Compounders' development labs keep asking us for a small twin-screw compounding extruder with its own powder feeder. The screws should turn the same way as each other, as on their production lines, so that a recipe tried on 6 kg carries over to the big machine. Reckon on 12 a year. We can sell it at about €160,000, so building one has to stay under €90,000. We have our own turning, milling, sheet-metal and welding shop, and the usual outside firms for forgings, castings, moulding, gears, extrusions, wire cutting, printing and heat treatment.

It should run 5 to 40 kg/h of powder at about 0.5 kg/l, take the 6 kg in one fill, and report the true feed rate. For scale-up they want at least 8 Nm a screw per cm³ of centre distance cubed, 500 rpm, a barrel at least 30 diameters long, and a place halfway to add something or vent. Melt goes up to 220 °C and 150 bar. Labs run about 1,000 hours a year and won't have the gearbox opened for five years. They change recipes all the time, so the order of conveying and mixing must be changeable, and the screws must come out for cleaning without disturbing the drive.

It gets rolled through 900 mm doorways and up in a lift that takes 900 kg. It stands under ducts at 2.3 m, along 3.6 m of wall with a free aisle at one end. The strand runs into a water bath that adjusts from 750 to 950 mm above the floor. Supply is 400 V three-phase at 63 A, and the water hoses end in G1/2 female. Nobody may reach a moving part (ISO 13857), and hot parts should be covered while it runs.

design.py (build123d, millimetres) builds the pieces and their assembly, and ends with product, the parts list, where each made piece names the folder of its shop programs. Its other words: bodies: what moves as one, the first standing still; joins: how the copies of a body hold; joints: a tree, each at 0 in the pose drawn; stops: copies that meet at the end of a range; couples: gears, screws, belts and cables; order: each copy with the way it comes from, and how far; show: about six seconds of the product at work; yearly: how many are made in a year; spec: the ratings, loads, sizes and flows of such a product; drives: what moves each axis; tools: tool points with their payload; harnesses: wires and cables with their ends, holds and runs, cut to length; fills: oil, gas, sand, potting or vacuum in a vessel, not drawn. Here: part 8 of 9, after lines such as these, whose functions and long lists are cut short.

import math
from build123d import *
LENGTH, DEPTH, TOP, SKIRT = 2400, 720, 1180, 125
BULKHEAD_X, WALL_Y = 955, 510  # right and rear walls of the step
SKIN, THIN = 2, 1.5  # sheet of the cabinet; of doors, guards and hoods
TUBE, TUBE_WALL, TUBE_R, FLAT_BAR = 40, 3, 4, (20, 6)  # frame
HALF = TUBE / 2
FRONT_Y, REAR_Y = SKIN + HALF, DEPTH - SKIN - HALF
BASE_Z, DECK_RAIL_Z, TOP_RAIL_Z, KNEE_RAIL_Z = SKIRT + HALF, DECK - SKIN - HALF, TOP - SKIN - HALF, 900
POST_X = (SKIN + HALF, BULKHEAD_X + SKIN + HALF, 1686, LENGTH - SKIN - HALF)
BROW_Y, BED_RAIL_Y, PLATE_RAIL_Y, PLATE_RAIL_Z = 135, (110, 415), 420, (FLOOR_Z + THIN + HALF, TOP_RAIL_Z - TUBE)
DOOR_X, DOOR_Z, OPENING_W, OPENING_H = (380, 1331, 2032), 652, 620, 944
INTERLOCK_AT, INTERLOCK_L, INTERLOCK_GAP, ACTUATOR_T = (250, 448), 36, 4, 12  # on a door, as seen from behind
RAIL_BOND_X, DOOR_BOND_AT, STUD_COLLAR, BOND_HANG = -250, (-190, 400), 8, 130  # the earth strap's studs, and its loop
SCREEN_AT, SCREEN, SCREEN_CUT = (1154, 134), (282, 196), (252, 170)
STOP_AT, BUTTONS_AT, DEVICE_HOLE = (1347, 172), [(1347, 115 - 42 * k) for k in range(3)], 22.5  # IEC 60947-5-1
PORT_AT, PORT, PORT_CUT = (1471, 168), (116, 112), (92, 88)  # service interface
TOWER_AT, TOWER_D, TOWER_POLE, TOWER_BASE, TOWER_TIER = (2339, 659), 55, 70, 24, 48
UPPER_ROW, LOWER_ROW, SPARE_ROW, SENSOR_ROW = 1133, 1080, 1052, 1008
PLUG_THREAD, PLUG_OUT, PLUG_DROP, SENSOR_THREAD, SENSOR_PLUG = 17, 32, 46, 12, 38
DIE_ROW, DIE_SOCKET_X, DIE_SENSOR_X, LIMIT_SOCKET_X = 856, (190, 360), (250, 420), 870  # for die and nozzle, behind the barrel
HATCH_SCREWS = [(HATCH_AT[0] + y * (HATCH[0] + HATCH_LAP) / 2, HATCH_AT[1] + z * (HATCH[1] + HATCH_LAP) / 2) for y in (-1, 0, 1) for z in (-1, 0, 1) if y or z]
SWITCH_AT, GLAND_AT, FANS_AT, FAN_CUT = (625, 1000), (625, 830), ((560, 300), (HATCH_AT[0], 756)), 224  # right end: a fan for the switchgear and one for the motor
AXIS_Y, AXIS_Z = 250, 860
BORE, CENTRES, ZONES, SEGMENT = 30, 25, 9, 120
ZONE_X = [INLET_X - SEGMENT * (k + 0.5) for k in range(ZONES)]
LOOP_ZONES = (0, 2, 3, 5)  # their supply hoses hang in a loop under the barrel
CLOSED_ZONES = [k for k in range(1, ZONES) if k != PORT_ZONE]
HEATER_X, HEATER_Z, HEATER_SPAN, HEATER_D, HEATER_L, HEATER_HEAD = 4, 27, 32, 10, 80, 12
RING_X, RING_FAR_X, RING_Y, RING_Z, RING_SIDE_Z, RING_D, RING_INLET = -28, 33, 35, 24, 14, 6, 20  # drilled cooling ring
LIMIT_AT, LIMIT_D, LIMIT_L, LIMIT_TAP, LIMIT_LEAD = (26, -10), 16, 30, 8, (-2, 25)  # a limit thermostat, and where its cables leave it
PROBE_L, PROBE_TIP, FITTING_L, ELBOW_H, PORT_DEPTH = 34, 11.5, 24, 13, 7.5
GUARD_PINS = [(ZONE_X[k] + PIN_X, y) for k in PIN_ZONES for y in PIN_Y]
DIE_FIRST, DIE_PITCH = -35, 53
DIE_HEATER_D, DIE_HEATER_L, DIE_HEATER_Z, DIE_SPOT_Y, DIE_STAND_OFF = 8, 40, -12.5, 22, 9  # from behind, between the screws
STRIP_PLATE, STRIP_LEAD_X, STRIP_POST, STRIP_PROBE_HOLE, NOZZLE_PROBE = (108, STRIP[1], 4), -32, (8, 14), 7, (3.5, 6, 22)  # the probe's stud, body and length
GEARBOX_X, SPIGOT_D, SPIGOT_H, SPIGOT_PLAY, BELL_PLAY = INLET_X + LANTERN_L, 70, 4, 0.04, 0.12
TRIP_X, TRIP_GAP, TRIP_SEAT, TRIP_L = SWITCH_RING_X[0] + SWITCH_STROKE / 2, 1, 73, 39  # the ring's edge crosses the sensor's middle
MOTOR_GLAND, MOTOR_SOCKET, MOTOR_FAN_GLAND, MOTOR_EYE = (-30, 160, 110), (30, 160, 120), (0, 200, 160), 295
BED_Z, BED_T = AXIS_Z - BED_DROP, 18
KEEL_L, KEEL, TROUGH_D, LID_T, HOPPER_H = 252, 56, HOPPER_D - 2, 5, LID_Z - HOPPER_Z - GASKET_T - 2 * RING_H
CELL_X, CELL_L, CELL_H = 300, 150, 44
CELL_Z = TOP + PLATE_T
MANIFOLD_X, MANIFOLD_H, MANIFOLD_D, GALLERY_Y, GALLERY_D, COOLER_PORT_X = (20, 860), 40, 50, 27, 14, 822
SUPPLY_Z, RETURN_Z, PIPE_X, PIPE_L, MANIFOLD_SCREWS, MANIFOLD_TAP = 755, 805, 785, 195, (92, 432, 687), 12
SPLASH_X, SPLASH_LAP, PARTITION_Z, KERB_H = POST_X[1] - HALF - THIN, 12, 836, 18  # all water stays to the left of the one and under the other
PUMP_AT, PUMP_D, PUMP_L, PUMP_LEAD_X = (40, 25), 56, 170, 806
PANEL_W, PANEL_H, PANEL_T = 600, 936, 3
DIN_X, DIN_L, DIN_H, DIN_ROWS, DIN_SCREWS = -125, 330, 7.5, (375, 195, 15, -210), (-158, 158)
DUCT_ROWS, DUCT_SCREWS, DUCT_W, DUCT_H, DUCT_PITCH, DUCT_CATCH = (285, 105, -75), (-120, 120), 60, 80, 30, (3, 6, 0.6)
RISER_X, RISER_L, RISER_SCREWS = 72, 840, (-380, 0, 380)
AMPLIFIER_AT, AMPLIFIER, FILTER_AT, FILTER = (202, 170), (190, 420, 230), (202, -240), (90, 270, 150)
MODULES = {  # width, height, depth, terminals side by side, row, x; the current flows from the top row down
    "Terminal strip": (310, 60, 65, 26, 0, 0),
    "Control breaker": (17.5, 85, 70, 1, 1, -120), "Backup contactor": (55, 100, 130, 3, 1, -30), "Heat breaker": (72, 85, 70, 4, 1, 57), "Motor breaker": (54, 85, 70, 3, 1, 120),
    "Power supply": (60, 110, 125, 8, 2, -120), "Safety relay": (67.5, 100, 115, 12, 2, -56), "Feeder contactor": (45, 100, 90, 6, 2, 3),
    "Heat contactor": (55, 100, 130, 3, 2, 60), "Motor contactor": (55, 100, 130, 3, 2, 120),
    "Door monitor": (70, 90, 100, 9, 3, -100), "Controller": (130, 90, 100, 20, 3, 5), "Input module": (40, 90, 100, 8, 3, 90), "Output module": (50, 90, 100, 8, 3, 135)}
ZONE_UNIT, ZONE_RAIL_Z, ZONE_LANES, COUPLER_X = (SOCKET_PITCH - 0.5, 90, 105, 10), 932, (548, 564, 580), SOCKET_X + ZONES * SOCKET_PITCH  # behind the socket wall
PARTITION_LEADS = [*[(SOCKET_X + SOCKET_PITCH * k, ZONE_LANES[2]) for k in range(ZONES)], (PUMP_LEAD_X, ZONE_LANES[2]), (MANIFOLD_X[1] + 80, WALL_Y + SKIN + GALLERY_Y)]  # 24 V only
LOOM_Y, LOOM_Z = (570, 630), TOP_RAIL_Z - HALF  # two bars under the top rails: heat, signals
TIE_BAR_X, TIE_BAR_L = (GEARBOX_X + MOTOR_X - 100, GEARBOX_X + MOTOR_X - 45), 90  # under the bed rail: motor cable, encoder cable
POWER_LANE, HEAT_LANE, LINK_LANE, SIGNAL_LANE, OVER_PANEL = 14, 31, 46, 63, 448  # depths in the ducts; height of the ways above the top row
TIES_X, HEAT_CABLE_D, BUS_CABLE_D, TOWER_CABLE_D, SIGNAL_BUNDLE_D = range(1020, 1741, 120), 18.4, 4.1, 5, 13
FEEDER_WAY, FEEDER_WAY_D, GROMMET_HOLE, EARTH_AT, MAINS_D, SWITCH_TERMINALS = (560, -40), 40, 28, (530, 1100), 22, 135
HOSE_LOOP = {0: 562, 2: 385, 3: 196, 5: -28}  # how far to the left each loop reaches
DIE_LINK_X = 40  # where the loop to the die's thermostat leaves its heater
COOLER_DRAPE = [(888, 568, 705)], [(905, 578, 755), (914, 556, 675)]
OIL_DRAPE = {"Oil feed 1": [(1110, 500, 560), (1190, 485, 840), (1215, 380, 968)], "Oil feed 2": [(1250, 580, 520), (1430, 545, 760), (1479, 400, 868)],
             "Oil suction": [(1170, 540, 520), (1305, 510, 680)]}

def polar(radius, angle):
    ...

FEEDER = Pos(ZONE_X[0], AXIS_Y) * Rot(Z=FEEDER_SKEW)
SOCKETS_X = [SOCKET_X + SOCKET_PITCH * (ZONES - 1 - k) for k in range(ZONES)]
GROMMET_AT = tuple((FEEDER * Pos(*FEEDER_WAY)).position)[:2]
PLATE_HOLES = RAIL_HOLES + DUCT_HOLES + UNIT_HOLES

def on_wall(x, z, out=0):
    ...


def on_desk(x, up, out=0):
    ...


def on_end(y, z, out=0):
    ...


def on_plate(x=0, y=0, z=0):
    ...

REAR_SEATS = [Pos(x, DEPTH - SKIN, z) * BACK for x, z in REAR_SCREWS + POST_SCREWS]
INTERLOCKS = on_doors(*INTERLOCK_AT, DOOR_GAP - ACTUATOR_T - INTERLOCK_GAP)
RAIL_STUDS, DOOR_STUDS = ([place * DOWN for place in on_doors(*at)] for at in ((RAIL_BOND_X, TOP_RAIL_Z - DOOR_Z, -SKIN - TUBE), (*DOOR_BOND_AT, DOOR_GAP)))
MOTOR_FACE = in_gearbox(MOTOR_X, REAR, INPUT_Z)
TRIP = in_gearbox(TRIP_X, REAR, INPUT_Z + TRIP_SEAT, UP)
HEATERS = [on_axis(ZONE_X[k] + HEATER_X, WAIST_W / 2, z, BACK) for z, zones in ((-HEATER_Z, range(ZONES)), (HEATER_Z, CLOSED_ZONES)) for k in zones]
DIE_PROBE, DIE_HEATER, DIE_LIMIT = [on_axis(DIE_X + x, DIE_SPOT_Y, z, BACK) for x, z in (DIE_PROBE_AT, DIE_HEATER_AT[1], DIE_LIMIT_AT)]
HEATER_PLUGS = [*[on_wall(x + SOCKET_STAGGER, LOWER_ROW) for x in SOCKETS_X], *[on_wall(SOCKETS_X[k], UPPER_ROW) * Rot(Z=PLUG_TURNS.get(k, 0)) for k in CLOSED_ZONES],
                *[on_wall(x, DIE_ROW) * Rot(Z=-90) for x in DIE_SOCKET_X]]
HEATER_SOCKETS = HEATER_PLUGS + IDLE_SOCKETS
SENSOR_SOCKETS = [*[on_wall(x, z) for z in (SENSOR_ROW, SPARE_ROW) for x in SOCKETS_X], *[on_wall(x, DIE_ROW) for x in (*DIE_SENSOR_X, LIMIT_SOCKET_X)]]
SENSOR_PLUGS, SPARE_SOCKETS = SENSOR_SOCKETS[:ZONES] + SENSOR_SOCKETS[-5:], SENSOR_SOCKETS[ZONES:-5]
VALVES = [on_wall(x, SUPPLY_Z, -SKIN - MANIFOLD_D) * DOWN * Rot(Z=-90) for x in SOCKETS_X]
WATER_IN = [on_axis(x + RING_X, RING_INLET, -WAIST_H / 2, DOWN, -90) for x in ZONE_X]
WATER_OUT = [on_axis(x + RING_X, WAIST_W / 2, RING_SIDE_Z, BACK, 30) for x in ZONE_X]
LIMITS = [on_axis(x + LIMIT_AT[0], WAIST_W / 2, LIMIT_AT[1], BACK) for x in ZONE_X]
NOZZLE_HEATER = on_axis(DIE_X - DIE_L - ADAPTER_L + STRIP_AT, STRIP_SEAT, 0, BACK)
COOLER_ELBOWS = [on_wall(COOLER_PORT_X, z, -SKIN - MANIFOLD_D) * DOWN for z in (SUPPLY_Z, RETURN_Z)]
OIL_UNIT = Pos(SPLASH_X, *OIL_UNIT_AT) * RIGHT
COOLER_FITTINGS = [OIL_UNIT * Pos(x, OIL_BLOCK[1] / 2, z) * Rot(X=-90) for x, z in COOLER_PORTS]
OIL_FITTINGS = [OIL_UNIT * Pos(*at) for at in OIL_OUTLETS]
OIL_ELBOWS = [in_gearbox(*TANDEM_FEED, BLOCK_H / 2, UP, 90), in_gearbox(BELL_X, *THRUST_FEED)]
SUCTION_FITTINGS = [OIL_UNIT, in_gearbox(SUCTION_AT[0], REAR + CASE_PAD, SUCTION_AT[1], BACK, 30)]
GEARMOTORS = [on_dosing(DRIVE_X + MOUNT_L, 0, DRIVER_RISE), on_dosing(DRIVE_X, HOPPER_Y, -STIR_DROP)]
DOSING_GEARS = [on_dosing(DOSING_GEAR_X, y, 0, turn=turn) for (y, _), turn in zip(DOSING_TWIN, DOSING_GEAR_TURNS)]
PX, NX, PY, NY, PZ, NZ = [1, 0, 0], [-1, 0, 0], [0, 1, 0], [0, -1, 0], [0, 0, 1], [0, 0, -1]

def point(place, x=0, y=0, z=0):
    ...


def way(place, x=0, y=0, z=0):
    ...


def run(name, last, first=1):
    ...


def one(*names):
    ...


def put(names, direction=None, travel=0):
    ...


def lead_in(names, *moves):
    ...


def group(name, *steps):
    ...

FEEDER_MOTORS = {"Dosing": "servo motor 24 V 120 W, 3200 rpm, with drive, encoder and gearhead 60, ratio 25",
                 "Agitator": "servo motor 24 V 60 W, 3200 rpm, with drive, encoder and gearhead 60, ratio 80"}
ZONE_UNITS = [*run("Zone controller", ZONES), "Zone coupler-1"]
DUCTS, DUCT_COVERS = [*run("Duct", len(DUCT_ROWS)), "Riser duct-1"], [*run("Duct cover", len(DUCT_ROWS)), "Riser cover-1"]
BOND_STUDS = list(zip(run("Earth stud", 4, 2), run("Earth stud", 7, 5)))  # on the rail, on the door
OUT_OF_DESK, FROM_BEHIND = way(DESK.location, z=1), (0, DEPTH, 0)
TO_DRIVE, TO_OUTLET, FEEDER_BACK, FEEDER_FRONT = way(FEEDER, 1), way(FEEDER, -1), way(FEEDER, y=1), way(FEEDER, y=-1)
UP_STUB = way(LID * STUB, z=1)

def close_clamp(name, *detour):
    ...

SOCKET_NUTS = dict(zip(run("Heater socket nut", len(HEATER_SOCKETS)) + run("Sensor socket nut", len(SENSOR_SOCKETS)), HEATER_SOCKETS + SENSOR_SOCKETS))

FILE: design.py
service_steps = [
    group("supply", put("Supply manifold-1"), put([*run("Solenoid valve", ZONES), *run("Valve O-ring", ZONES), "Water pipe-1", "Cooler elbow-1"], PY, 40), put("Water switch-1", PX, 20), put("Gallery plug-1", NX, 20)),
    group("return", put("Return manifold-1"), put(["Water pipe-2", "Cooler elbow-2"], PY, 20), put("Gallery plug-2", PX, 20), put("Gallery plug-3", NX, 20)),
    lead_in("@return", (30, 0, -15), FROM_BEHIND), lead_in("@supply", (30, 0, 0), FROM_BEHIND),
    put([*run("Manifold screw", 6), *run("Supply fitting", ZONES), *run("Check valve", ZONES)], NY, 30),
    put([*run("Heater socket", len(HEATER_SOCKETS)), *run("Sensor socket", len(SENSOR_SOCKETS))], NY, 40),
    *[lead_in([nut for nut, place in SOCKET_NUTS.items() if (point(place)[2] > ZONE_RAIL_Z) == high], (0, 30, 0), (10, 0, -15 if high else 25), FROM_BEHIND) for high in (True, False)],
    lead_in(run("Partition grommet", len(PARTITION_LEADS)), (0, 0, 35), (5, 0, 0), FROM_BEHIND), put("Partition seal-1", PY, 30),
    lead_in(ZONE_UNITS, (0, 15, 0), (40, 0, 0), FROM_BEHIND),
    put([*run("Heater plug", len(HEATER_PLUGS)), *run("Heater plug cap", len(HEATER_PLUGS)), *run("Socket cap", 2), *run("Sensor plug", len(SENSOR_PLUGS)), *run("Sensor cap", len(SPARE_SOCKETS))], NY, 30),
    put(one("Tower stand", "Green lamp", "Amber lamp", "Red lamp", "Sounder"), PZ, 30), put("Device nut-5", NZ, 50),
    put(run("Hatch rivet nut", len(HATCH_SCREWS)), PX, 20), put("Hatch-1", PX, 20), put(run("Hatch screw", len(HATCH_SCREWS)), PX, 20),
    put([*one("Main switch front", "Main switch knob", "Mains gland"), *run("Filter fan", 2), *run("Fan rotor", 2)], PX, 100),
    lead_in(one("Main switch block", "Gland nut"), (-45, 0, 0), FROM_BEHIND),
    *[step for k in (1, 2, 3) for step in (
        group(f"interlock {k}", put(f"Interlock sensor-{k}"), *[put(each, PY, 30) for each in (f"Interlock nut-{k}", f"Interlock bracket-{k}", f"Interlock nut-{k + 3}")]),
        put(f"@interlock {k}", PY, 50))],
    lead_in(run("Bracket screw", 6), (0, 0, -70), FROM_BEHIND),
]

switchgear_steps = [
    group("switchgear", put("Electrical plate-1"), put(run("Plate rivet nut", len(PLATE_HOLES)), PY, 20), put([*run("Mounting rail", len(DIN_ROWS)), *DUCTS, *one("Servo amplifier", "Line filter")], PY, 30),
          put(run("Switchgear screw", len(PLATE_HOLES)), PY, 250), *[put(module, PY, 250) for module in one(*MODULES)]),
    put("@switchgear", PY, 300), put(run("Plate screw", 4), PY, 300),
]

feeder_steps = [
    group("drop tube", put("Feed adapter-1"), put("Drop tube-1", PZ, 20), put("Tube ferrule-1", PZ, 20), put("Adapter plug-1", NY, 20)),
    put("@drop tube", PZ, 30), put(run("Adapter screw", 4), PZ, 30),
    group("scale", put("Feeder base-1"), put("Load cell-1", PZ, 20), put(run("Cell foot screw", 2), NZ, 40), put(run("Overload nut", 4), PZ, 20), put(run("Overload stop", 4), PZ, 30)),
    put(one("Stop block", "Grommet"), PZ, 20), put("Stop block washer-1", PZ, 20), put("Stop block screw-1", PZ, 50), put("@scale", PZ, 40), put(run("Base screw", 4), PZ, 80),
    group("dosing motor", put(one("Dosing motor case", "Dosing motor shaft")), put("Dosing driver-1", TO_OUTLET, 30), put("Hub screw-1", FEEDER_FRONT, 40),
          put("Motor mount-1", TO_OUTLET, 50), put(run("Gearmotor screw", 4), TO_OUTLET, 60), put("Grease nipple-1", FEEDER_BACK, 20)),

    group("feeder drive", put("Upright-1"), put(run("Gusset", 2), TO_OUTLET, 20), put(run("Gusset screw", 4), TO_DRIVE, 40), put("Weigh plate-1", NZ, 20), put(run("Upright screw", 8), NZ, 40),
          put(one("Agitator motor case", "Agitator motor shaft"), TO_DRIVE, 50), put(run("Gearmotor screw", 8, 5), TO_OUTLET, 130),
          put(run("Mount dowel", 2), TO_DRIVE, 200), put("@dosing motor", TO_DRIVE, 200), put(run("Mount screw", 4), TO_DRIVE, 230)),
    put("@feeder drive", PZ, 30), put(run("Cell top screw", 2), PZ, 320),
    group("hood", put("Hood-1"), put("Hood side-1", FEEDER_FRONT, 20), put("Hood side-2", FEEDER_BACK, 20), put(run("Hood bar", 2), TO_DRIVE, 70)),
    lead_in("@hood", way(FEEDER, -26), (0, 0, 350)), put("Hood back-1", TO_DRIVE, 70), put(run("Hood screw", 4), TO_DRIVE, 70),
    group("feeder head", put("Feeder head-1"), put(run("Dosing bush", 2), TO_OUTLET, 30), put(run("Dosing bush", 4, 3), TO_DRIVE, 20), put(run("Dosing seal", 2), TO_OUTLET, 20),
          put(run("Dosing washer", 2), TO_OUTLET, 20), put(run("Dosing spindle", 2), TO_OUTLET, 70), put(run("Dosing gear", 2), TO_DRIVE, 30),
          *[put(f"Gear screw-{k}", way(place, 1), 100) for k, place in enumerate(DOSING_GEARS, 1)]),
    put("@feeder head", TO_OUTLET, 60), put(run("Head screw", 4), TO_OUTLET, 40),
    group("dosing screws", put("Dosing screw-1"), put("Dosing screw-2", FEEDER_FRONT, 20)), put("@dosing screws", TO_OUTLET, 30),
    *[put(f"Spindle screw-{k}", way(place, 1), 100) for k, place in enumerate(DOSING_GEARS, 1)],
    put("Agitator shaft-1", TO_OUTLET, 50), put("Hub screw-2", FEEDER_FRONT, 30), put("Shaft tube-1", TO_OUTLET, 150),
    group("trough", put("Trough-1"), put("Outlet spout-1", TO_OUTLET, 20), put("Drive spout-1", TO_DRIVE, 20), put(run("Outlet dowel", 2), TO_OUTLET, 20), put("Agitator seal-1", PZ, 60),
          put(one("Angle gearbox", "Angle input", "Angle output"), NZ, 70), put(run("Angle gearbox screw", 3), NZ, 90), put("Agitator-1", PZ, 60), put("Agitator nut-1", PZ, 60)),
    put("Head gasket-1", TO_OUTLET, 360), put("@trough", TO_OUTLET, 360), *close_clamp("Head"),
    group("discharge", put("Discharge tube-1"), put("Discharge branch-1", TO_DRIVE, 30), put("Sleeve-1", NZ, 30), put("Tube band-1", NZ, 100),
          put("Discharge filter-1", PZ, 30), put("Tube band-2", PZ, 180)),
    put("Outlet gasket-1", TO_OUTLET, 60), put("@discharge", TO_OUTLET, 100), *close_clamp("Outlet"), *close_clamp("Tube"),
    group("hopper", put("Hopper-1"), put("Hopper grid-1", NZ, HOPPER_H), put("Hopper foot ring-1", NZ, 20), put("Hopper top ring-1", PZ, 20)),
    put("Trough gasket-1", PZ, 180), put("@hopper", PZ, 180), *close_clamp("Trough", (0, 0, 60)),
    group("lid", put("Lid-1"), put("Filler neck-1", PZ, 20), put("Vent stub-1", UP_STUB, 60), put("Stub band-1", UP_STUB, 40), put("Lid filter-1", UP_STUB, 40)),
    put("Lid gasket-1", PZ, 20), put("@lid", PZ, 40), *close_clamp("Lid"), put("Filler cap-1", PZ, 180), *close_clamp("Neck", (0, 0, 150)),
]

closing_steps = [
    lead_in(DUCT_COVERS[0], (0, 20, 0), (-60, 0, -20), FROM_BEHIND), put(DUCT_COVERS[1:], PY, 250),
    group("rear wall", put("Rear panel-1"), put("Hinge post-1", NY, 30), put(run("Hinge pin", 6), PY, 30), *[step for k in (1, 2, 3) for step in (
        group(f"door {k}", put(f"Door-{k}"), *[put(run(piece, 2 * k, 2 * k - 1), NY, 30) for piece in ("Door rail", "Door stile")],
              put(run("Hinge socket", 2 * k, 2 * k - 1), PX, 20), put(BOND_STUDS[k - 1][1], NY, 30), put([f"Door gasket-{k}", f"Interlock magnet-{k}"], NY, 30),
              put([*run("Latch housing", 2 * k, 2 * k - 1), *run("Latch spindle", 2 * k, 2 * k - 1), f"Magnet screw-{k}", f"Air outlet-{k}"], PY, 40), put(run("Latch nut", 2 * k, 2 * k - 1), NY, 30)),
        lead_in(f"@door {k}", (0, 0, 28), (0, 60, 0)))], put(run("Latch cam", 6), NY, 20), put(run("Latch screw", 6), NY, 20)),
    put("@rear wall", PY, 60), put(run("Rear panel screw", len(REAR_SEATS)), PY, 50),
    group("guard", put("Barrel guard-1"), put(run("Guard handle", 2), NY, 20), put(run("Handle screw", 4), PY, 30)), put("@guard", PZ, 130), put(run("Guard screw", len(GUARD_PINS)), PZ, 20),
]


# ================================================================ wiring and hoses
def end(on, by, place, at, out=(0, 0, 1), **words):
    return {"on": on, "by": by, "at": point(place, *at), "out": way(place, *out), **words}


def line(name, wall, barrel, drape, core_cable, cover="grey braid"):
    """A lead or hose from the socket wall to the barrel, cut to the curve in which it hangs."""
    curve = Spline(*[Vector(*at) for at in (wall["at"], *drape, barrel["at"])], tangents=(Vector(*wall["out"]), -Vector(*barrel["out"])), tangent_scalars=(1, 1))
    count = round(curve.length / 50)
    via = [[round(v) for v in curve.position_at(k / count)] for k in range(1, count)]
    return {"name": name, "after": "Sensor plug-1", "ends": {"wall": wall, "barrel": barrel},
            "runs": [{"via": ["wall", 5 * math.ceil(curve.length / 5), *via, "barrel"], **({"cover": cover} if cover else {})}],
            "cables": [core_cable]}


def sensor_plug(number):
    return end(f"Sensor socket-{SENSOR_SOCKETS.index(SENSOR_PLUGS[number - 1]) + 1}", "M12 4", SENSOR_PLUGS[number - 1], (0, 0, SENSOR_PLUG), drawn=f"Sensor plug-{number}", keyed="label")


def heater_lead(number, zone, drape):
    plug = end(f"Heater socket-{number}", "M17 3", HEATER_PLUGS[number - 1], (0, -PLUG_DROP, PLUG_OUT), (0, -1, 0), drawn=f"Heater plug-{number}", keyed="label")
    heater = (end(f"Heater-{number}", "lead", HEATERS[number - 1], (-HEATER_SPAN / 2, 0, HEATER_HEAD)) if zone < ZONES else
              end("Nozzle heater-1", "lead", NOZZLE_HEATER, (STRIP_LEAD_X, 0, STRIP_POST[1])) if zone > ZONES else
              end("Die heater-1", "lead", DIE_HEATER, (-DIE_PITCH, 0, DIE_STAND_OFF + HEATER_HEAD)))
    return line(f"Heater {number}", plug, heater, drape, cable("3x1.0 PTFE and glass-fibre cable", 7, f"HEAT{zone + 1} HN PE", "wall.1", "barrel.1", HEATER_AMPS[zone]), "white braid")


def probe_cable(net):
    return "2x0.22 PTFE thermocouple cable", 3.6, f"{net}+ {net}-"


def supply_hose(zone):
    wall = end(f"Supply fitting-{zone + 1}", "fitting", on_wall(SOCKETS_X[zone], SUPPLY_Z, -SKIN), (0, 0, FITTING_L))
    if zone not in LOOP_ZONES:
        number = zone + 1 - sum(k < zone for k in LOOP_ZONES)
        return line(f"Water in {zone + 1}", wall, end(f"Barrel elbow-{number}", "fitting", WATER_IN[zone], (FITTING_L, 0, ELBOW_H), (1, 0, 0)), [], HOSE)
    inlet, left = ZONE_X[zone] + RING_X, HOSE_LOOP[zone]
    drape = [(SOCKETS_X[zone] - 50, 425, 775), (left + 45, 400, 765), (left, 330, 755), (left + 40, 270, 735), (inlet - 20, AXIS_Y + RING_INLET, 752)]
    return line(f"Water in {zone + 1}", wall, end(f"Barrel fitting-{ZONES + 1 + LOOP_ZONES.index(zone)}", "fitting", WATER_IN[zone], (0, 0, FITTING_L)), drape, HOSE)


def return_hose(zone):
    return line(f"Water out {zone + 1}", end(f"Check valve-{zone + 1}", "fitting", on_wall(SOCKETS_X[zone], RETURN_Z, -SKIN), (0, 0, FITTING_L)),
                end(f"Barrel fitting-{zone + 1}", "fitting", WATER_OUT[zone], (0, 0, FITTING_L)), [], HOSE)


def cooler_hose(number):
    return line(f"Cooler water {number}", end(f"Cooler elbow-{number}", "fitting", COOLER_ELBOWS[number - 1], (FITTING_L, 0, ELBOW_H), (1, 0, 0)),
                end(f"Cooler fitting-{number}", "fitting", COOLER_FITTINGS[number - 1], (0, 0, FITTING_L)), COOLER_DRAPE[number - 1], HOSE)


def oil_hose(name, unit, gearbox):
    hose = {"kind": "NBR oil hose DN10", "d": 14} if name == "Oil suction" else {"kind": "PTFE hose DN6", "d": 8}
    return line(name, unit, gearbox, OIL_DRAPE[name], {**HOSE, **hose})


def oil_hoses():
    return [oil_hose("Oil suction", *[end(f"Suction fitting-{k}", "fitting", place, (0, 0, FITTING_L)) for k, place in enumerate(SUCTION_FITTINGS, 1)]),
            *[oil_hose(f"Oil feed {k}", end(f"Oil fitting-{k}", "fitting", fitting, (0, 0, FITTING_L)), end(f"Oil elbow-{k}", "fitting", elbow, (FITTING_L, 0, ELBOW_H), (1, 0, 0)))
              for k, (fitting, elbow) in enumerate(zip(OIL_FITTINGS, OIL_ELBOWS), 1)]]


def duct_along(path):
    """The duct that holds most of a run."""
    route = on_plate().inverse() * Wire.make_polygon(path, close=False)
    places = [route.position_at(k / 10) for k in range(11)]
    ducts = {"Riser duct-1": (RISER_X, 0, DUCT_W, RISER_L), **{f"Duct-{k}": (DIN_X, y, DIN_L, DUCT_W) for k, y in enumerate(DUCT_ROWS, 1)}}
    return {"in": name for name, (x, y, width, height) in ducts.items() if sum(abs(at.X - x) < width / 2 and abs(at.Y - y) < height / 2 and 0 < at.Z < DUCT_H for at in places) > 7}


def bend_radius(each):
    return each["d"] * (5.5 if "screened" in each["kind"] else 4.5 if each["kind"] == "Cat6" else 3.5)


def rounded_length(path, radius):
    legs = [Vector(*b) - Vector(*a) for a, b in zip(path, path[1:])]
    turns = [math.radians(before.get_angle(after)) for before, after in zip(legs, legs[1:])]
    return sum(leg.length for leg in legs) - radius * sum(2 * math.tan(turn / 2) - turn for turn in turns)


def loom(name, ends, trunks=(), holds=(), least=15, dressed=True, after="Cell top screw-1", cover=None, **lines):
    """Each end is a terminal and its points up to a trunk; the harness branches where ways meet. Its single wires bend on the least radius."""
    def key(at):
        return tuple(round(v, 1) for v in at)

    def beyond(near, far):
        return {stops.get(far)}.union(*[beyond(far, at) for at in beside[far] if at != near])

    ways = [[key(at) for at in points] for points in (*trunks, *[(terminal["at"], *tail) for terminal, *tail in ends.values()])]
    fixed = {f"hold{k}": hold for k, hold in enumerate(holds, 1)}
    stops = {key(stop["at"]): label for label, stop in {**fixed, **{label: terminal for label, (terminal, *_) in ends.items()}}.items()}
    nodes, beside, runs = {*stops, *[at for points in ways for at in points]}, {}, []
    for a, b in (pair for points in ways for pair in zip(points, points[1:])):
        row = sorted((at for at in nodes if math.dist(a, at) + math.dist(at, b) < math.dist(a, b) + 1e-6), key=lambda at: math.dist(a, at))
        for near, far in zip(row, row[1:]):
            beside.setdefault(near, {})[far] = beside.setdefault(far, {})[near] = True
    for k, at in enumerate([at for at, others in beside.items() if len(others) > 2], 1):
        stops[at] = f"branch{k}"
        fixed[stops[at]] = {"at": list(at), "along": [round(v, 3) for v in (Vector(*at) - Vector(*next(iter(beside[at])))).normalized()]}
    for path in ([start, step] for start in stops for step in beside[start]):
        while path[-1] not in stops:
            path.append(next(at for at in beside[path[-1]] if at != path[-2]))
        if path[0] < path[-1]:
            labels, side = (stops[path[0]], stops[path[-1]]), beyond(*path[:2])
            carried, duct = [each for each in lines.get("cables", ()) if (each["from"] in side) != (each["to"] in side)], duct_along(path)
            length = rounded_length(path, max(map(bend_radius, carried), default=least)) - sum(PLUG_LENGTH.get(ends[label][0]["by"], 0) for label in labels if label in ends)
            runs.append({"via": [labels[0], round(length), *map(list, path[1:-1]), labels[1]], "dressed": bool(duct) or dressed and all(each["d"] < 6 for each in carried),
                         **duct, **({"cover": cover} if cover else {})})
    return {"name": name, "after": after, "ends": {label: terminal for label, (terminal, *_) in ends.items()}, "holds": fixed, "runs": runs, **lines}


def in_panel(x, y, lane):
    return point(on_plate(x, y, lane))


def terminals(name, side, lane, x=None, pitch=3.5, by="screw"):
    """Terminals on the top (1) or bottom (-1) of a unit on the rails, and their way into the duct beside it."""
    _, height, *_, row, middle = MODULES[name]
    x = DIN_X + (middle if x is None else x)
    return end(f"{name}-1", by, on_plate(x, DIN_ROWS[row]), (0, side * height / 2, lane), (0, side, 0), row=PX, pitch=pitch), in_panel(x, (OVER_PANEL, *DUCT_ROWS)[row + (side < 0)], lane)


def zone_terminals(copy, x, y, side=1, pitch=5):
    return end(copy, "screw", Pos(x, y, ZONE_RAIL_Z), (0, 0, side * ZONE_UNIT[1] / 2), (0, 0, side), row=PX, pitch=pitch)


def unit_terminals(copy, side, x, depth, by="screw", pitch=9):
    at, size = {"Servo amplifier-1": (AMPLIFIER_AT, AMPLIFIER), "Line filter-1": (FILTER_AT, FILTER)}[copy]
    return end(copy, by, on_plate(*at), (x, side * size[1] / 2, depth), (0, side, 0), row=PX, pitch=pitch)


def behind(copy, place, depth, by="screw", pitch=3.5):
    return end(copy, by, place, (0, 0, -depth), (0, 0, -1), row=PX, pitch=pitch)


def wires(nets, start, finish, size=0.5, amps=0.1):
    """Wires side by side; start and finish name the first pin, as in "relay.3"."""
    (a, first), (b, last) = start.split("."), finish.split(".")
    colours = {"N": "blue", "HN": "blue", "PE": "green-yellow", "0V": "white", "+24V": "red"}
    return [[net, f"{a}.{int(first) + k}", f"{b}.{int(last) + k}", f"{size} mm2 {colours.get(net, 'black' if size > 1 else 'violet')}", 0 if net == "PE" else amps]
            for k, net in enumerate(nets.split())]


def cable(kind, diameter, nets, start, finish, amps=0.01):
    colours = iter(("brown", "black", "grey", "white", "red", "violet", "orange", "green"))
    cores = [[net, a.split(".")[1], b.split(".")[1], {"N": "blue", "HN": "blue", "PE": "green-yellow"}.get(net) or next(colours), load] for net, a, b, _, load in wires(nets, start, finish, amps=amps)]
    return {"kind": kind, "d": diameter, "from": start.split(".")[0], "to": finish.split(".")[0], "cores": cores}


def link(upper, lower, nets, size, amps):
    """Wires straight across a duct, from one row to the next."""
    x = DUCT_PITCH * round(MODULES[lower][-1] / DUCT_PITCH)
    return loom(f"{lower} feed", {"upper": terminals(upper, -1, LINK_LANE, x, 18), "lower": terminals(lower, 1, LINK_LANE, x, 18)}, wires=wires(nets, "upper.1", "lower.1", size, amps))


def along_duct(row, lane, reach):
    return [in_panel(RISER_X, DUCT_ROWS[row], lane), in_panel(DIN_X + reach, DUCT_ROWS[row], lane)]


def on_bar(number, x, diameter=None):
    """The middle of the cable under a loom bar."""
    return x, LOOM_Y[number - 1], LOOM_Z - FLAT_BAR[1] - (diameter or (HEAT_CABLE_D, SIGNAL_BUNDLE_D)[number - 1]) / 2 - 0.5


def ties(number, places=TIES_X, diameter=None):
    return [{"tie": f"Loom bar-{number}", "at": list(on_bar(number, x, diameter)), "along": PX} for x in places]


def motor_lead(name, amplifier, motor, bottom, rise, turn, core_cable):
    """From under the amplifier, up behind the bed rail and over the motor's flange."""
    x, y = rise[0], BED_RAIL_Y[1] + HALF + FLAT_BAR[1] + core_cable["d"] / 2 + 0.5
    return loom(name, {"amplifier": (amplifier, (*amplifier["at"][:2], bottom), (x, y, bottom), (x, y, rise[1])), "motor": (motor, (turn, *motor["at"][1:]), (x, y, rise[1]))},
                holds=[{"tie": f"Tie bar-{TIE_BAR_X.index(x) + 1}", "at": [x, y, BED_Z - BED_T - TIE_BAR_L + 20], "along": PZ}], cables=[core_cable])


def door_bond(number):
    """An earth strap that hangs in a loop beside the hinges."""
    rail, door = (end(stud, "ring M6", place, (0, 0, STUD_COLLAR), (0, 1, 0), row=NY) for stud, place in zip(BOND_STUDS[number], (RAIL_STUDS[number], DOOR_STUDS[number])))
    (x, y, z), (rail_x, rail_y, _) = door["at"], rail["at"]
    loop = [(rail_x, rail_y, z - BOND_HANG), (x, rail_y, z - BOND_HANG)]
    return loom(f"Door bond {number + 1}", {"rail": (rail, *loop), "door": (door, (x, y, z - 30), loop[1])},
                least=40, dressed=False, after="Rear panel screw-1", wires=[["PE", "rail.1", "door.1", "6 mm2 green-yellow flex"]])


def limit_chain():
    """One core passes through the barrel's nine thermostats in series, and the other comes back from the last."""
    def side(number, way):
        return end(f"Limit thermostat-{number}", "screw", LIMITS[number - 1], (way * LIMIT_D / 2, *LIMIT_LEAD), (way, 0, 0), row=PY, pitch=3.5)

    def cores(number, start, finish):
        return cable("2x0.5 PTFE and glass-fibre cable", 4, f"{f'LIMIT{number}' if number else 'K1'} COIL1", start, finish, 0.4)

    return [line("Limit lead", sensor_plug(len(SENSOR_PLUGS)), end("Limit thermostat-1", "lead", LIMITS[0], (0, 0, LIMIT_L)), [], cores(0, "wall.1", "barrel.1")),
            *[loom(f"Limit link {k}", {"near": (side(k, 1),), "far": (side(k + 1, -1), side(k, 1)["at"])}, dressed=False, cover="grey braid", cables=[cores(k, "near.1", "far.1")]) for k in range(1, ZONES)]]


def die_link():
    """The die's thermostat lies in the live core of its cartridges, and comes away with them at their plug."""
    heater, limit = end("Die heater-1", "lead", DIE_HEATER, (DIE_LINK_X, 0, DIE_STAND_OFF + HEATER_HEAD)), end("Die thermostat-1", "lead", DIE_LIMIT, (0, 0, LIMIT_L))
    start, finish = Vector(*heater["at"]), Vector(*limit["at"])
    middle, half = (start + finish) / 2, (start - finish) / 2
    bow = [middle + half * u + Vector(0, half.length * v, 0) for u, v in (polar(1, turn) for turn in (45, 90, 135))]
    return line("Die limit", heater, limit, bow, cable("2x0.75 PTFE and glass-fibre cable", 4.6, f"HEAT{ZONES + 1} DIE", "wall.1", "barrel.1", HEATER_AMPS[ZONES]), "white braid")


def fan_link():
    """The second fan is fed from the first, along the end panel."""
    first, second = (on_end(*at, -SKIN - 3) for at in FANS_AT)
    start, finish = end("Filter fan-1", "screw", first, (-FAN_CUT / 2, 60, 0), (-1, 0, 0), row=PZ, pitch=5), end("Filter fan-2", "screw", second, (60, -FAN_CUT / 2, 0), (0, -1, 0), row=PY, pitch=5)
    x, y, z = corner = (*finish["at"][:2], start["at"][2])
    return loom("Fan link", {"first": (start, corner), "second": (finish, corner)}, cables=[cable("2x0.75 cable", 5.4, "+24V 0V", "first.1", "second.1", 0.8)],
                holds=[{"by": "glue", "on": "Right panel-1", "at": at, "along": along} for at, along in (([x, y + 70, z], PY), ([x, y, z + 120], PZ))])


def power_looms():
    switch, under_filter = on_end(*SWITCH_AT), -RISER_L / 2 - 25
    strip_in, strip_earth = terminals("Terminal strip", 1, HEAT_LANE, -115, 12), terminals("Terminal strip", 1, POWER_LANE, -45)
    between, over = in_panel(FILTER_AT[0], AMPLIFIER_AT[1] - AMPLIFIER[1] / 2 - 30, 70), on_bar(1, 0)[2] - DOOR_Z
    return [
        loom("Mains", {"supply": ({"by": "open", "at": point(on_end(*GLAND_AT, 90)), "out": NX}, point(on_end(*GLAND_AT, -SWITCH_TERMINALS))),
                       "switch": (end("Main switch block-1", "screw", switch, (0, -42, -SWITCH_TERMINALS), (0, -1, 0), row=PY, pitch=12), point(on_end(*GLAND_AT, -SWITCH_TERMINALS)))},
             holds=[{"by": "Mains gland-1", "at": point(on_end(*GLAND_AT, 10)), "along": PX}], cables=[cable("5x16 cable", MAINS_D, "L1 L2 L3 N PE", "supply.1", "switch.1", 43)]),
        loom("Distribution", {"switch": (end("Main switch block-1", "screw", switch, (0, 42, -SWITCH_TERMINALS), (0, 1, 0), row=PY, pitch=12), point(switch, 0, 90, -SWITCH_TERMINALS), strip_in[1]), "strip": strip_in},
             wires=wires("L1 L2 L3 N PE", "switch.1", "strip.1", 16, 43)),
        loom("Earth", {"stud": (end("Earth stud-1", "ring M6", on_end(*EARTH_AT), (0, 0, -SKIN - STUD_COLLAR), (-1, 0, 0), row=NX), (LENGTH - SKIN - STUD_COLLAR, *strip_earth[1][1:]), strip_earth[1]),
                       "strip": strip_earth}, wires=wires("PE", "strip.1", "stud.1", 16)),
        link("Terminal strip", "Motor breaker", "L1 L2 L3", 10, 33), link("Motor breaker", "Motor contactor", "F1 F2 F3", 10, 33),
        link("Terminal strip", "Heat breaker", "N L1 L2 L3", 10, 27), link("Heat breaker", "Heat contactor", "G1 G2 G3", 10, 27),
        link("Terminal strip", "Control breaker", "L1", 10, 2.3), link("Control breaker", "Power supply", "CONTROL", 1.5, 2.3),
        loom("Returns", {"contactor": terminals("Heat contactor", -1, HEAT_LANE, pitch=18), "supply": terminals("Power supply", 1, HEAT_LANE, pitch=7),
                         "breaker": terminals("Heat breaker", -1, HEAT_LANE, DUCT_PITCH), "strip": terminals("Terminal strip", -1, HEAT_LANE, 120, 10),
                         "backup": terminals("Backup contactor", -1, HEAT_LANE, pitch=18), "switched": terminals("Backup contactor", 1, HEAT_LANE, pitch=18)},
             [[in_panel(RISER_X, y, HEAT_LANE) for y in DUCT_ROWS], *[along_duct(row, HEAT_LANE, x) for row, x in enumerate((-30, -120, 60))]], least=10,
             wires=wires("J1 J2 J3", "contactor.1", "backup.1", 10, 27) + wires("H1 H2 H3", "switched.1", "strip.1", 10, 27)
             + wires("HN", "breaker.1", "strip.4", 10, 27) + wires("N PE", "strip.5", "supply.1", 1.5, 2.3)),
        loom("Heat", {"strip": (terminals("Terminal strip", 1, HEAT_LANE, 120, 10)[0], in_panel(DIN_X + 120, over, HEAT_LANE), in_panel(RISER_X + 80, over, HEAT_LANE), on_bar(1, 1790)),
                      "coupler": (zone_terminals("Zone coupler-1", COUPLER_X, LOOM_Y[0], pitch=8), on_bar(1, COUPLER_X), on_bar(1, 1790))},
             holds=ties(1), cables=[cable("5x10 cable", HEAT_CABLE_D, "H1 H2 H3 HN PE", "strip.1", "coupler.1", 27)]),
        loom("Filter feed", {"contactor": (*terminals("Motor contactor", -1, POWER_LANE, pitch=18), in_panel(RISER_X, DUCT_ROWS[2], POWER_LANE)),
                             "strip": (*terminals("Terminal strip", -1, POWER_LANE, 150), in_panel(RISER_X, DUCT_ROWS[0], POWER_LANE)),
                             "filter": (unit_terminals("Line filter-1", -1, 0, 50), in_panel(FILTER_AT[0], under_filter, 50), in_panel(RISER_X, under_filter, POWER_LANE))},
             [[in_panel(RISER_X, y, POWER_LANE) for y in (under_filter, DUCT_ROWS[0])]], wires=wires("M1 M2 M3", "contactor.1", "filter.1", 10, 33) + wires("PE", "strip.1", "filter.4", 10)),
        loom("Amplifier feed", {"filter": (unit_terminals("Line filter-1", 1, 0, 70), between), "amplifier": (unit_terminals("Servo amplifier-1", -1, 0, 70), between)},
             wires=wires("A1 A2 A3 PE", "filter.1", "amplifier.1", 10, 33)),
        # The motor's cable goes on through the gland to its terminals
        motor_lead("Motor", unit_terminals("Servo amplifier-1", -1, 60, 190), end("Motor case-1", "lead", MOTOR_FACE, MOTOR_GLAND, (0, 0, -1)), 470, (TIE_BAR_X[0], 830), TIE_BAR_X[0] + 50,
                   cable("4x10 screened cable", 17, "U V W PE", "amplifier.1", "motor.1", 38)),
        motor_lead("Encoder", unit_terminals("Servo amplifier-1", -1, 60, 120, "D-sub 15"), end("Motor case-1", "M23 12", MOTOR_FACE, MOTOR_SOCKET, (0, 0, -1)), 510, (TIE_BAR_X[1], 900), TIE_BAR_X[1] + 50,
                   cable("8x0.25 screened cable", 6.8, "+5V GND SIN+ SIN- COS+ COS- PTC+ PTC-", "amplifier.1", "motor.1")),
    ]


def zone_looms():
    """Each zone's controller sits under its sockets and over its valve; the sockets' tails are soldered on before the controllers go in."""
    def to_socket(copy, place, y, *kind, amps=0.01):
        x, _, z = point(place)
        number = 1 + min(range(ZONES), key=lambda zone: abs(SOCKETS_X[zone] - x))
        unit = f"Zone controller-{number}"
        zone = {**zone_terminals(unit, x, y, 1 if z > ZONE_RAIL_Z else -1, 3.5), "after": unit}
        return loom(f"Behind {copy}", {"socket": (behind(copy, place, 18, "solder", 2.5), (x, y, z)), "zone": (zone, (x, y, z))},
                    after="Partition seal-1", cables=[cable(*kind, "zone.1", "socket.1", amps)])

    near, middle, far = ZONE_LANES
    side, water, below = COUPLER_X + 32, on_wall(MANIFOLD_X[1] + 55, SUPPLY_Z, -SKIN - GALLERY_Y), PARTITION_Z + 30
    return [
        *[to_socket(f"Heater socket-{k}", place, far, "3x1.0 cable", 6.3, f"HEAT{zone + 1} HN PE", amps=HEATER_AMPS[zone])
          for k, (zone, place) in enumerate(zip((*range(ZONES), *CLOSED_ZONES, ZONES, ZONES + 1), HEATER_PLUGS), 1)],
        *[to_socket(f"Sensor socket-{k}", place, near, *probe_cable(f"T{k}")) for k, place in enumerate(SENSOR_SOCKETS[:ZONES], 1)],
        *[to_socket(f"Sensor socket-{k}", SENSOR_SOCKETS[k - 1], middle, *kind) for k, kind in enumerate((PRESSURE_CABLE, probe_cable("MELT")), 2 * ZONES - 1)],
        *[to_socket(f"Sensor socket-{2 * ZONES + k}", place, far, *probe_cable(f"T{ZONES + k}")) for k, place in enumerate(SENSOR_SOCKETS[2 * ZONES : -1], 1)],
        *[loom(f"Valve {k}", {"valve": (end(f"Solenoid valve-{k}", "screw", place, (42, 0, far - point(place)[1]), (1, 0, 0), row=PX, pitch=5), (x, far, below)),
                              "zone": (zone_terminals(f"Zone controller-{k}", x, far, -1), (x, far, below))}, cables=[cable("2x0.5 cable", 5, f"COOL{k} 0V", "zone.1", "valve.1", 0.33)])
          for k, (x, place) in enumerate(zip(SOCKETS_X, VALVES), 1)],
        loom("Water switch", {"switch": (end("Water switch-1", "screw", water, (0, 0, 0), (1, 0, 0), row=PY, pitch=8), (*PARTITION_LEADS[-1], SUPPLY_Z), (*PARTITION_LEADS[-1], below), (side, far, below)),
                              "coupler": (zone_terminals("Zone coupler-1", side, far, -1), (side, far, below))}, cables=[cable("2x0.5 cable", 5, "+24V WATER", "coupler.1", "switch.1")]),
        loom("Oil pump", {"pump": (end("Oil unit-1", "lead", OIL_UNIT, (PUMP_AT[0], PUMP_AT[1] + PUMP_D / 2, PUMP_LEAD_X - SPLASH_X), (0, 1, 0)), (PUMP_LEAD_X, far, below)),
                          "coupler": (zone_terminals("Zone coupler-1", PUMP_LEAD_X, far, -1), (PUMP_LEAD_X, far, below))}, cables=[cable("3x0.5 cable", 5, "PUMP 0V OILFLOW", "coupler.1", "pump.1", 2)]),
    ]

def signal_loom():
    def unit(name, side, x=None, **words):
        return terminals(name, side, SIGNAL_LANE, x, **words)

    def on_brow(x):
        return x, BROW_Y + HALF + 10, TOP_RAIL_Z - 8

    def from_desk(copy, at, depth, by):
        return behind(copy, on_desk(*at), depth, by), point(on_desk(*at, -depth - 70)), on_brow(at[0])

    def on_rear_rail(x):
        return x, REAR_Y - HALF - 3, TOP_RAIL_Z + 12

    def from_door(number, place):
        x, _, z = point(place)
        return (behind(f"Interlock sensor-{number}", place, INTERLOCK_L, "lead"), *(
            [(x, LOOM_Y[1] + 25, z), on_bar(2, x)] if x > BULKHEAD_X else [(x, LOOM_Y[1], z), on_rear_rail(x + 110), on_rear_rail(760), on_bar(2, 900)]))

    fork, fan, to_tower = (*GROMMET_AT, TOP + 90), on_end(*FANS_AT[0], -40), [on_bar(2, x, TOWER_CABLE_D) for x in (2300, 2040)]
    column, top = [point(on_desk(*at, -70)) for at in (STOP_AT, *BUTTONS_AT)], in_panel(RISER_X, OVER_PANEL, SIGNAL_LANE)
    under_rail, bus_x = [(POST_X[2] + x, top[1], LOOM_Z - 10) for x in (60, 0, -70)], COUPLER_X - 32
    blower = end("Motor case-1", "screw", MOTOR_FACE, MOTOR_FAN_GLAND, (0, 1, 0), row=PX, pitch=5)
    ends = {"supply": unit("Power supply", -1), "safety": unit("Safety relay", -1, -58), "feeder": unit("Feeder contactor", -1, 0),
            "coil1": unit("Heat contactor", -1), "coil2": unit("Motor contactor", -1), "coil3": unit("Backup contactor", -1),
            "doors": unit("Door monitor", 1), "controller": unit("Controller", 1, -20), "net": unit("Controller", 1, 40, by="RJ45"), "in": unit("Input module", 1), "out": unit("Output module", 1, 145),
            **{f"door{k}": from_door(k, place) for k, place in enumerate(INTERLOCKS, 1)},
            "amplifier": (unit_terminals("Servo amplifier-1", 1, 0, LOOM_Y[1] - PLATE_RAIL_Y - HALF - PANEL_T, pitch=3.5), on_bar(2, DOOR_X[2] - AMPLIFIER_AT[0])),
            "zones": (zone_terminals("Zone coupler-1", bus_x, ZONE_LANES[2], pitch=3.5), (bus_x, ZONE_LANES[2], SENSOR_ROW + 20), on_bar(2, bus_x)),
            "limits": (behind(f"Sensor socket-{len(SENSOR_SOCKETS)}", SENSOR_SOCKETS[-1], 18, "solder", 2.5), (LIMIT_SOCKET_X, LOOM_Y[1], DIE_ROW), on_bar(2, LIMIT_SOCKET_X)),
            "fan": (end("Filter fan-1", "screw", fan, (0, FAN_CUT / 2, 0), (0, 1, 0), row=PY, pitch=5), point(fan, 0, DOOR_Z + DUCT_ROWS[2] - FANS_AT[0][1]),
                    *[in_panel(DIN_X + x, DUCT_ROWS[2], SIGNAL_LANE) for x in (-195, -120)]),
            "tower": (behind("Tower stand-1", Pos(*TOWER_AT, TOP), 12, pitch=2), (*TOWER_AT, to_tower[0][2]), *to_tower, on_bar(2, top[0])),
            **{f"screen{k}": from_desk("Screen case-1", (SCREEN_AT[0] + 50 * k, SCREEN_AT[1]), 50, by) for k, by in enumerate(("screw", "RJ45", "RJ45"))},
            "port": from_desk("Service port-1", PORT_AT, 28, "RJ45"), "stop": (behind("Stop body-1", on_desk(*STOP_AT), 45), column[0]),
            **{f"button{k}": (behind(f"Button body-{k}", on_desk(*at), 45, pitch=7), column[k]) for k, at in enumerate(BUTTONS_AT, 1)},
            "trip": (end("Trip sensor-1", "M12 4", TRIP, (0, 0, TRIP_L)), point(TRIP, z=245), on_brow(GEARBOX_X + TRIP_X + 30)),
            "blower": (blower, (*blower["at"][:2], LOOM_Z - 90), [(a + b) / 2 for a, b in zip(under_rail[2], on_brow(under_rail[2][0]))]),
            "cell": (end("Load cell-1", "lead", FEEDER, (CELL_X + CELL_L, 0, CELL_Z + CELL_H / 2), (1, 0, 0)),
                     *[point(FEEDER, *at) for at in ((490, 0, CELL_Z + CELL_H / 2), (490, -40, TOP + 140), (555, -40, TOP + 140))], fork),
            **{name: (end(f"{name} motor case-1", "lead", place, (0, -29, 150), (0, -1, 0)), point(place, 0, -65, 150), fork) for name, place in zip(FEEDER_MOTORS, GEARMOTORS)}}
    trunks = [[*along_duct(2, SIGNAL_LANE, -120)[::-1], top, (1820, *top[1:]), *under_rail, on_brow(under_rail[2][0]), on_brow(SCREEN_AT[0])],
              along_duct(1, SIGNAL_LANE, MODULES["Backup contactor"][-1]), [on_bar(2, top[0]), on_bar(2, bus_x)], [top, on_bar(2, top[0])], [on_brow(STOP_AT[0]), *column],
              [on_brow(GROMMET_AT[0]), (GROMMET_AT[0], 240, TOP - 65), (*GROMMET_AT, TOP - 65), fork]]
    mounts = [("Top rail-2", under_rail[1]), ("Desk rail-2", on_brow(1410)), *[("Rear top rail-1", on_rear_rail(x)) for x in range(280, 701, 140)]]
    holds = [*ties(2), *ties(2, (2080, 2200), TOWER_CABLE_D), *[{"by": "glue", "on": copy, "at": list(at), "along": PX} for copy, at in mounts]]
    pair, bus = ("2x0.75 cable", 5.4, "+24V 0V"), ("2x0.22 twisted-pair cable", BUS_CABLE_D, "BUS+ BUS-")
    cables = [cable(*pair, "supply.1", "controller.1", 1.5), cable(*pair, "supply.3", "screen0.1", 0.8), cable(*pair, "supply.5", "fan.1", 1.6), cable(*pair, "amplifier.10", "blower.1", 2),
              *[cable("4x0.25 cable", 4.6, f"D{k}1 D{k}2 D{k}3 D{k}4", f"doors.{4 * k - 3}", f"door{k}.1") for k in (1, 2, 3)],
              cable("4x0.25 cable", 4.6, "S11 S12 S21 S22", "safety.3", "stop.1"), cable("2x0.22 cable", 4.1, "STO1 STO2", "safety.7", "amplifier.1"),
              cable("2x0.22 cable", 4.1, "K2 0V", "safety.11", "coil2.1", 0.2), cable("2x0.22 cable", 4.1, "K3 0V", "safety.13", "feeder.9", 0.2),
              cable(*pair, "supply.11", "zones.1", 5.5), cable(*bus, "controller.8", "zones.3"),
              cable("5x0.25 screened cable", 5.7, "SPEED TORQUE GND DRIVEOK DRIVEFAULT", "controller.11", "amplifier.5"), cable("2x0.22 cable", 4.1, "RUN 0V", "safety.22", "amplifier.3"),
              *[each for k, (name, amps) in enumerate(FEEDER_AMPS.items()) for each in (
                  cable(*pair[:2], f"{name.upper()}24V 0V", f"feeder.{5 + 2 * k}", f"{name}.1", amps), cable(*bus, f"controller.{16 + 2 * k}", f"{name}.3"))],
              cable("4x0.25 screened cable", 5.3, "EXC+ EXC- SIG+ SIG-", "in.1", "cell.1"), cable("4x0.25 cable", 4.6, "+24V READY 0V TRIP", "in.5", "trip.1"),
              cable("5x0.25 cable", TOWER_CABLE_D, "GREEN AMBER RED HORN 0V", "out.1", "tower.1", 0.1),
              *[cable("2x0.22 cable", 4.1, f"+24V {net}", f"screen0.{1 + 2 * k}", f"button{k}.1") for k, net in enumerate(("START", "STOP"), 1)],
              cable("2x0.22 cable", 4.1, "S33 S34", "safety.17", "button3.1"),
              *[{"kind": "Cat6", "d": 5.5, "from": start, "to": finish} for start, finish in (("net", "screen1"), ("screen2", "port"))]]
    feeder = [wire for k, amps in enumerate(FEEDER_AMPS.values()) for wire in wires("+24V 0V", f"supply.{13 + 2 * k}", f"feeder.{1 + 2 * k}", 1.5, amps)]
    modules = [wire for pins in (("supply.7", "safety.1"), ("supply.9", "doors.13"), ("controller.3", "in.9"), ("controller.5", "out.6")) for wire in wires("+24V 0V", *pins, 0.75, 0.7)]
    heat = [wire for each in (("K1", "safety.9", "limits.1"), ("COIL1", "limits.2", "coil1.1"), ("0V", "safety.10", "coil1.2"), ("COIL1 0V", "coil1.1", "coil3.1")) for wire in wires(*each, amps=0.4)]
    mirrors = (("Y1", "safety.19", "feeder.11"), ("MIRROR1", "feeder.12", "coil1.3"), ("MIRROR2", "coil1.4", "coil3.3"), ("MIRROR3", "coil3.4", "coil2.3"), ("Y2", "coil2.4", "safety.20"))
    reports = (("SHUT1 SHUT2", "doors.15", "safety.15"), ("GO", "controller.10", "safety.21"), ("SAFE", "safety.24", "in.11"), ("DOORS", "doors.17", "in.12"), ("+24V HEATING", "in.13", "coil1.5"))
    return loom("Signals", ends, trunks, holds, cables=cables, wires=feeder + modules + heat + [wire for each in mirrors + reports for wire in wires(*each)])


# Supplies
#   mains 3 x 400 V, N and PE, fused 63 A: gland, main switch, terminal strip, by 5 x 16; 43 A in running, 62 A with every heater on at full torque
#   main drive, 400 V 33 A: motor breaker, contactor, line filter, servo amplifier; motor by 4 x 10 screened, encoder by 8 x 0.25 screened,
#     the motor's fan (24 V 2 A) from the amplifier's auxiliary output by 2 x 0.75
#   heat, 230 V, 27 A a phase: heat breaker with a 30 mA residual-current trip and a neutral of its own (HN), heat and backup contactors in series, 5 x 10 to the zone coupler,
#     whose bus feeds nine zone controllers
#   control, 24 V 20 A from the power supply: controller, its two modules, safety relay, door monitor, screen, two filter fans and zone coupler, by 2 x 0.75;
#     it gives 30 A for four seconds, its eight outputs are fused 8 A each, and the units limit what they give to coils, sensors, buttons and lamps to 0.5 A
#   earth: terminal strip to the frame's stud by 16, frame to each door by 6; motor and heaters by their own cables
# Loads and inputs
#   a zone's heaters (4.4 A each), thermocouple and solenoid valve (0.33 A): its zone controller, by 3 x 1, thermocouple cable and 2 x 0.5
#   the die's cartridges (2.2 A, through its own thermostat) and thermocouple: the seventh zone controller's second loop; the nozzle's (0.35 A): the fifth's;
#     all four leads have plugs, and the barrel stays hot with the die off
#   the barrel's nine limit thermostats: in series with the coils of both heat contactors, by 2 x 0.5; one that opens, or a pulled plug, drops all heat whatever the controllers do
#   oil pump (2 A) and its flow switch: zone coupler, by 3 x 0.5; the drive runs only while oil flows
#   melt probe and pressure sensor: second inputs of the last two zone controllers; water switch: zone coupler
#   dosing motor 5.9 A and agitator motor 2.9 A: each from an output of its own through the feeder contactor, by 2 x 0.75; their drives are on the controller's bus
#   load cell and the limiter's trip sensor: input module; signal tower: output module; start and stop buttons: the screen's inputs
#   emergency stop: two channels to the safety relay, which drops the four contactors and the amplifier's torque, and opens RUN between controller and amplifier;
#     it resets only while the mirror contacts of all four, in series from Y1 to Y2, show them open
#   reports to the controller: SAFE, DOORS, HEATING, and the amplifier's ready and fault; the loss of any clears the run latch, so that after a reset nothing turns without Start
#   door interlocks: two channels each, by 4 x 0.25, to the door monitor, which opens the safety relay as the emergency stop does
HEATER_AMPS, FEEDER_AMPS = [4.4] * ZONES + [2.2, 0.35], {"Dosing": 5.9, "Agitator": 2.9}
PLUG_LENGTH = {"screw": 2, "solder": 1, "ring M6": 11, "RJ45": 22, "D-sub 15": 34, "M12 4": 40, "M23 12": 64}
HOSE = {"kind": "PTFE hose DN6", "d": 8, "from": "wall", "to": "barrel"}
PRESSURE_CABLE = ("4x0.25 screened cable", 5.3, "+24V CAL 0V PRESSURE")
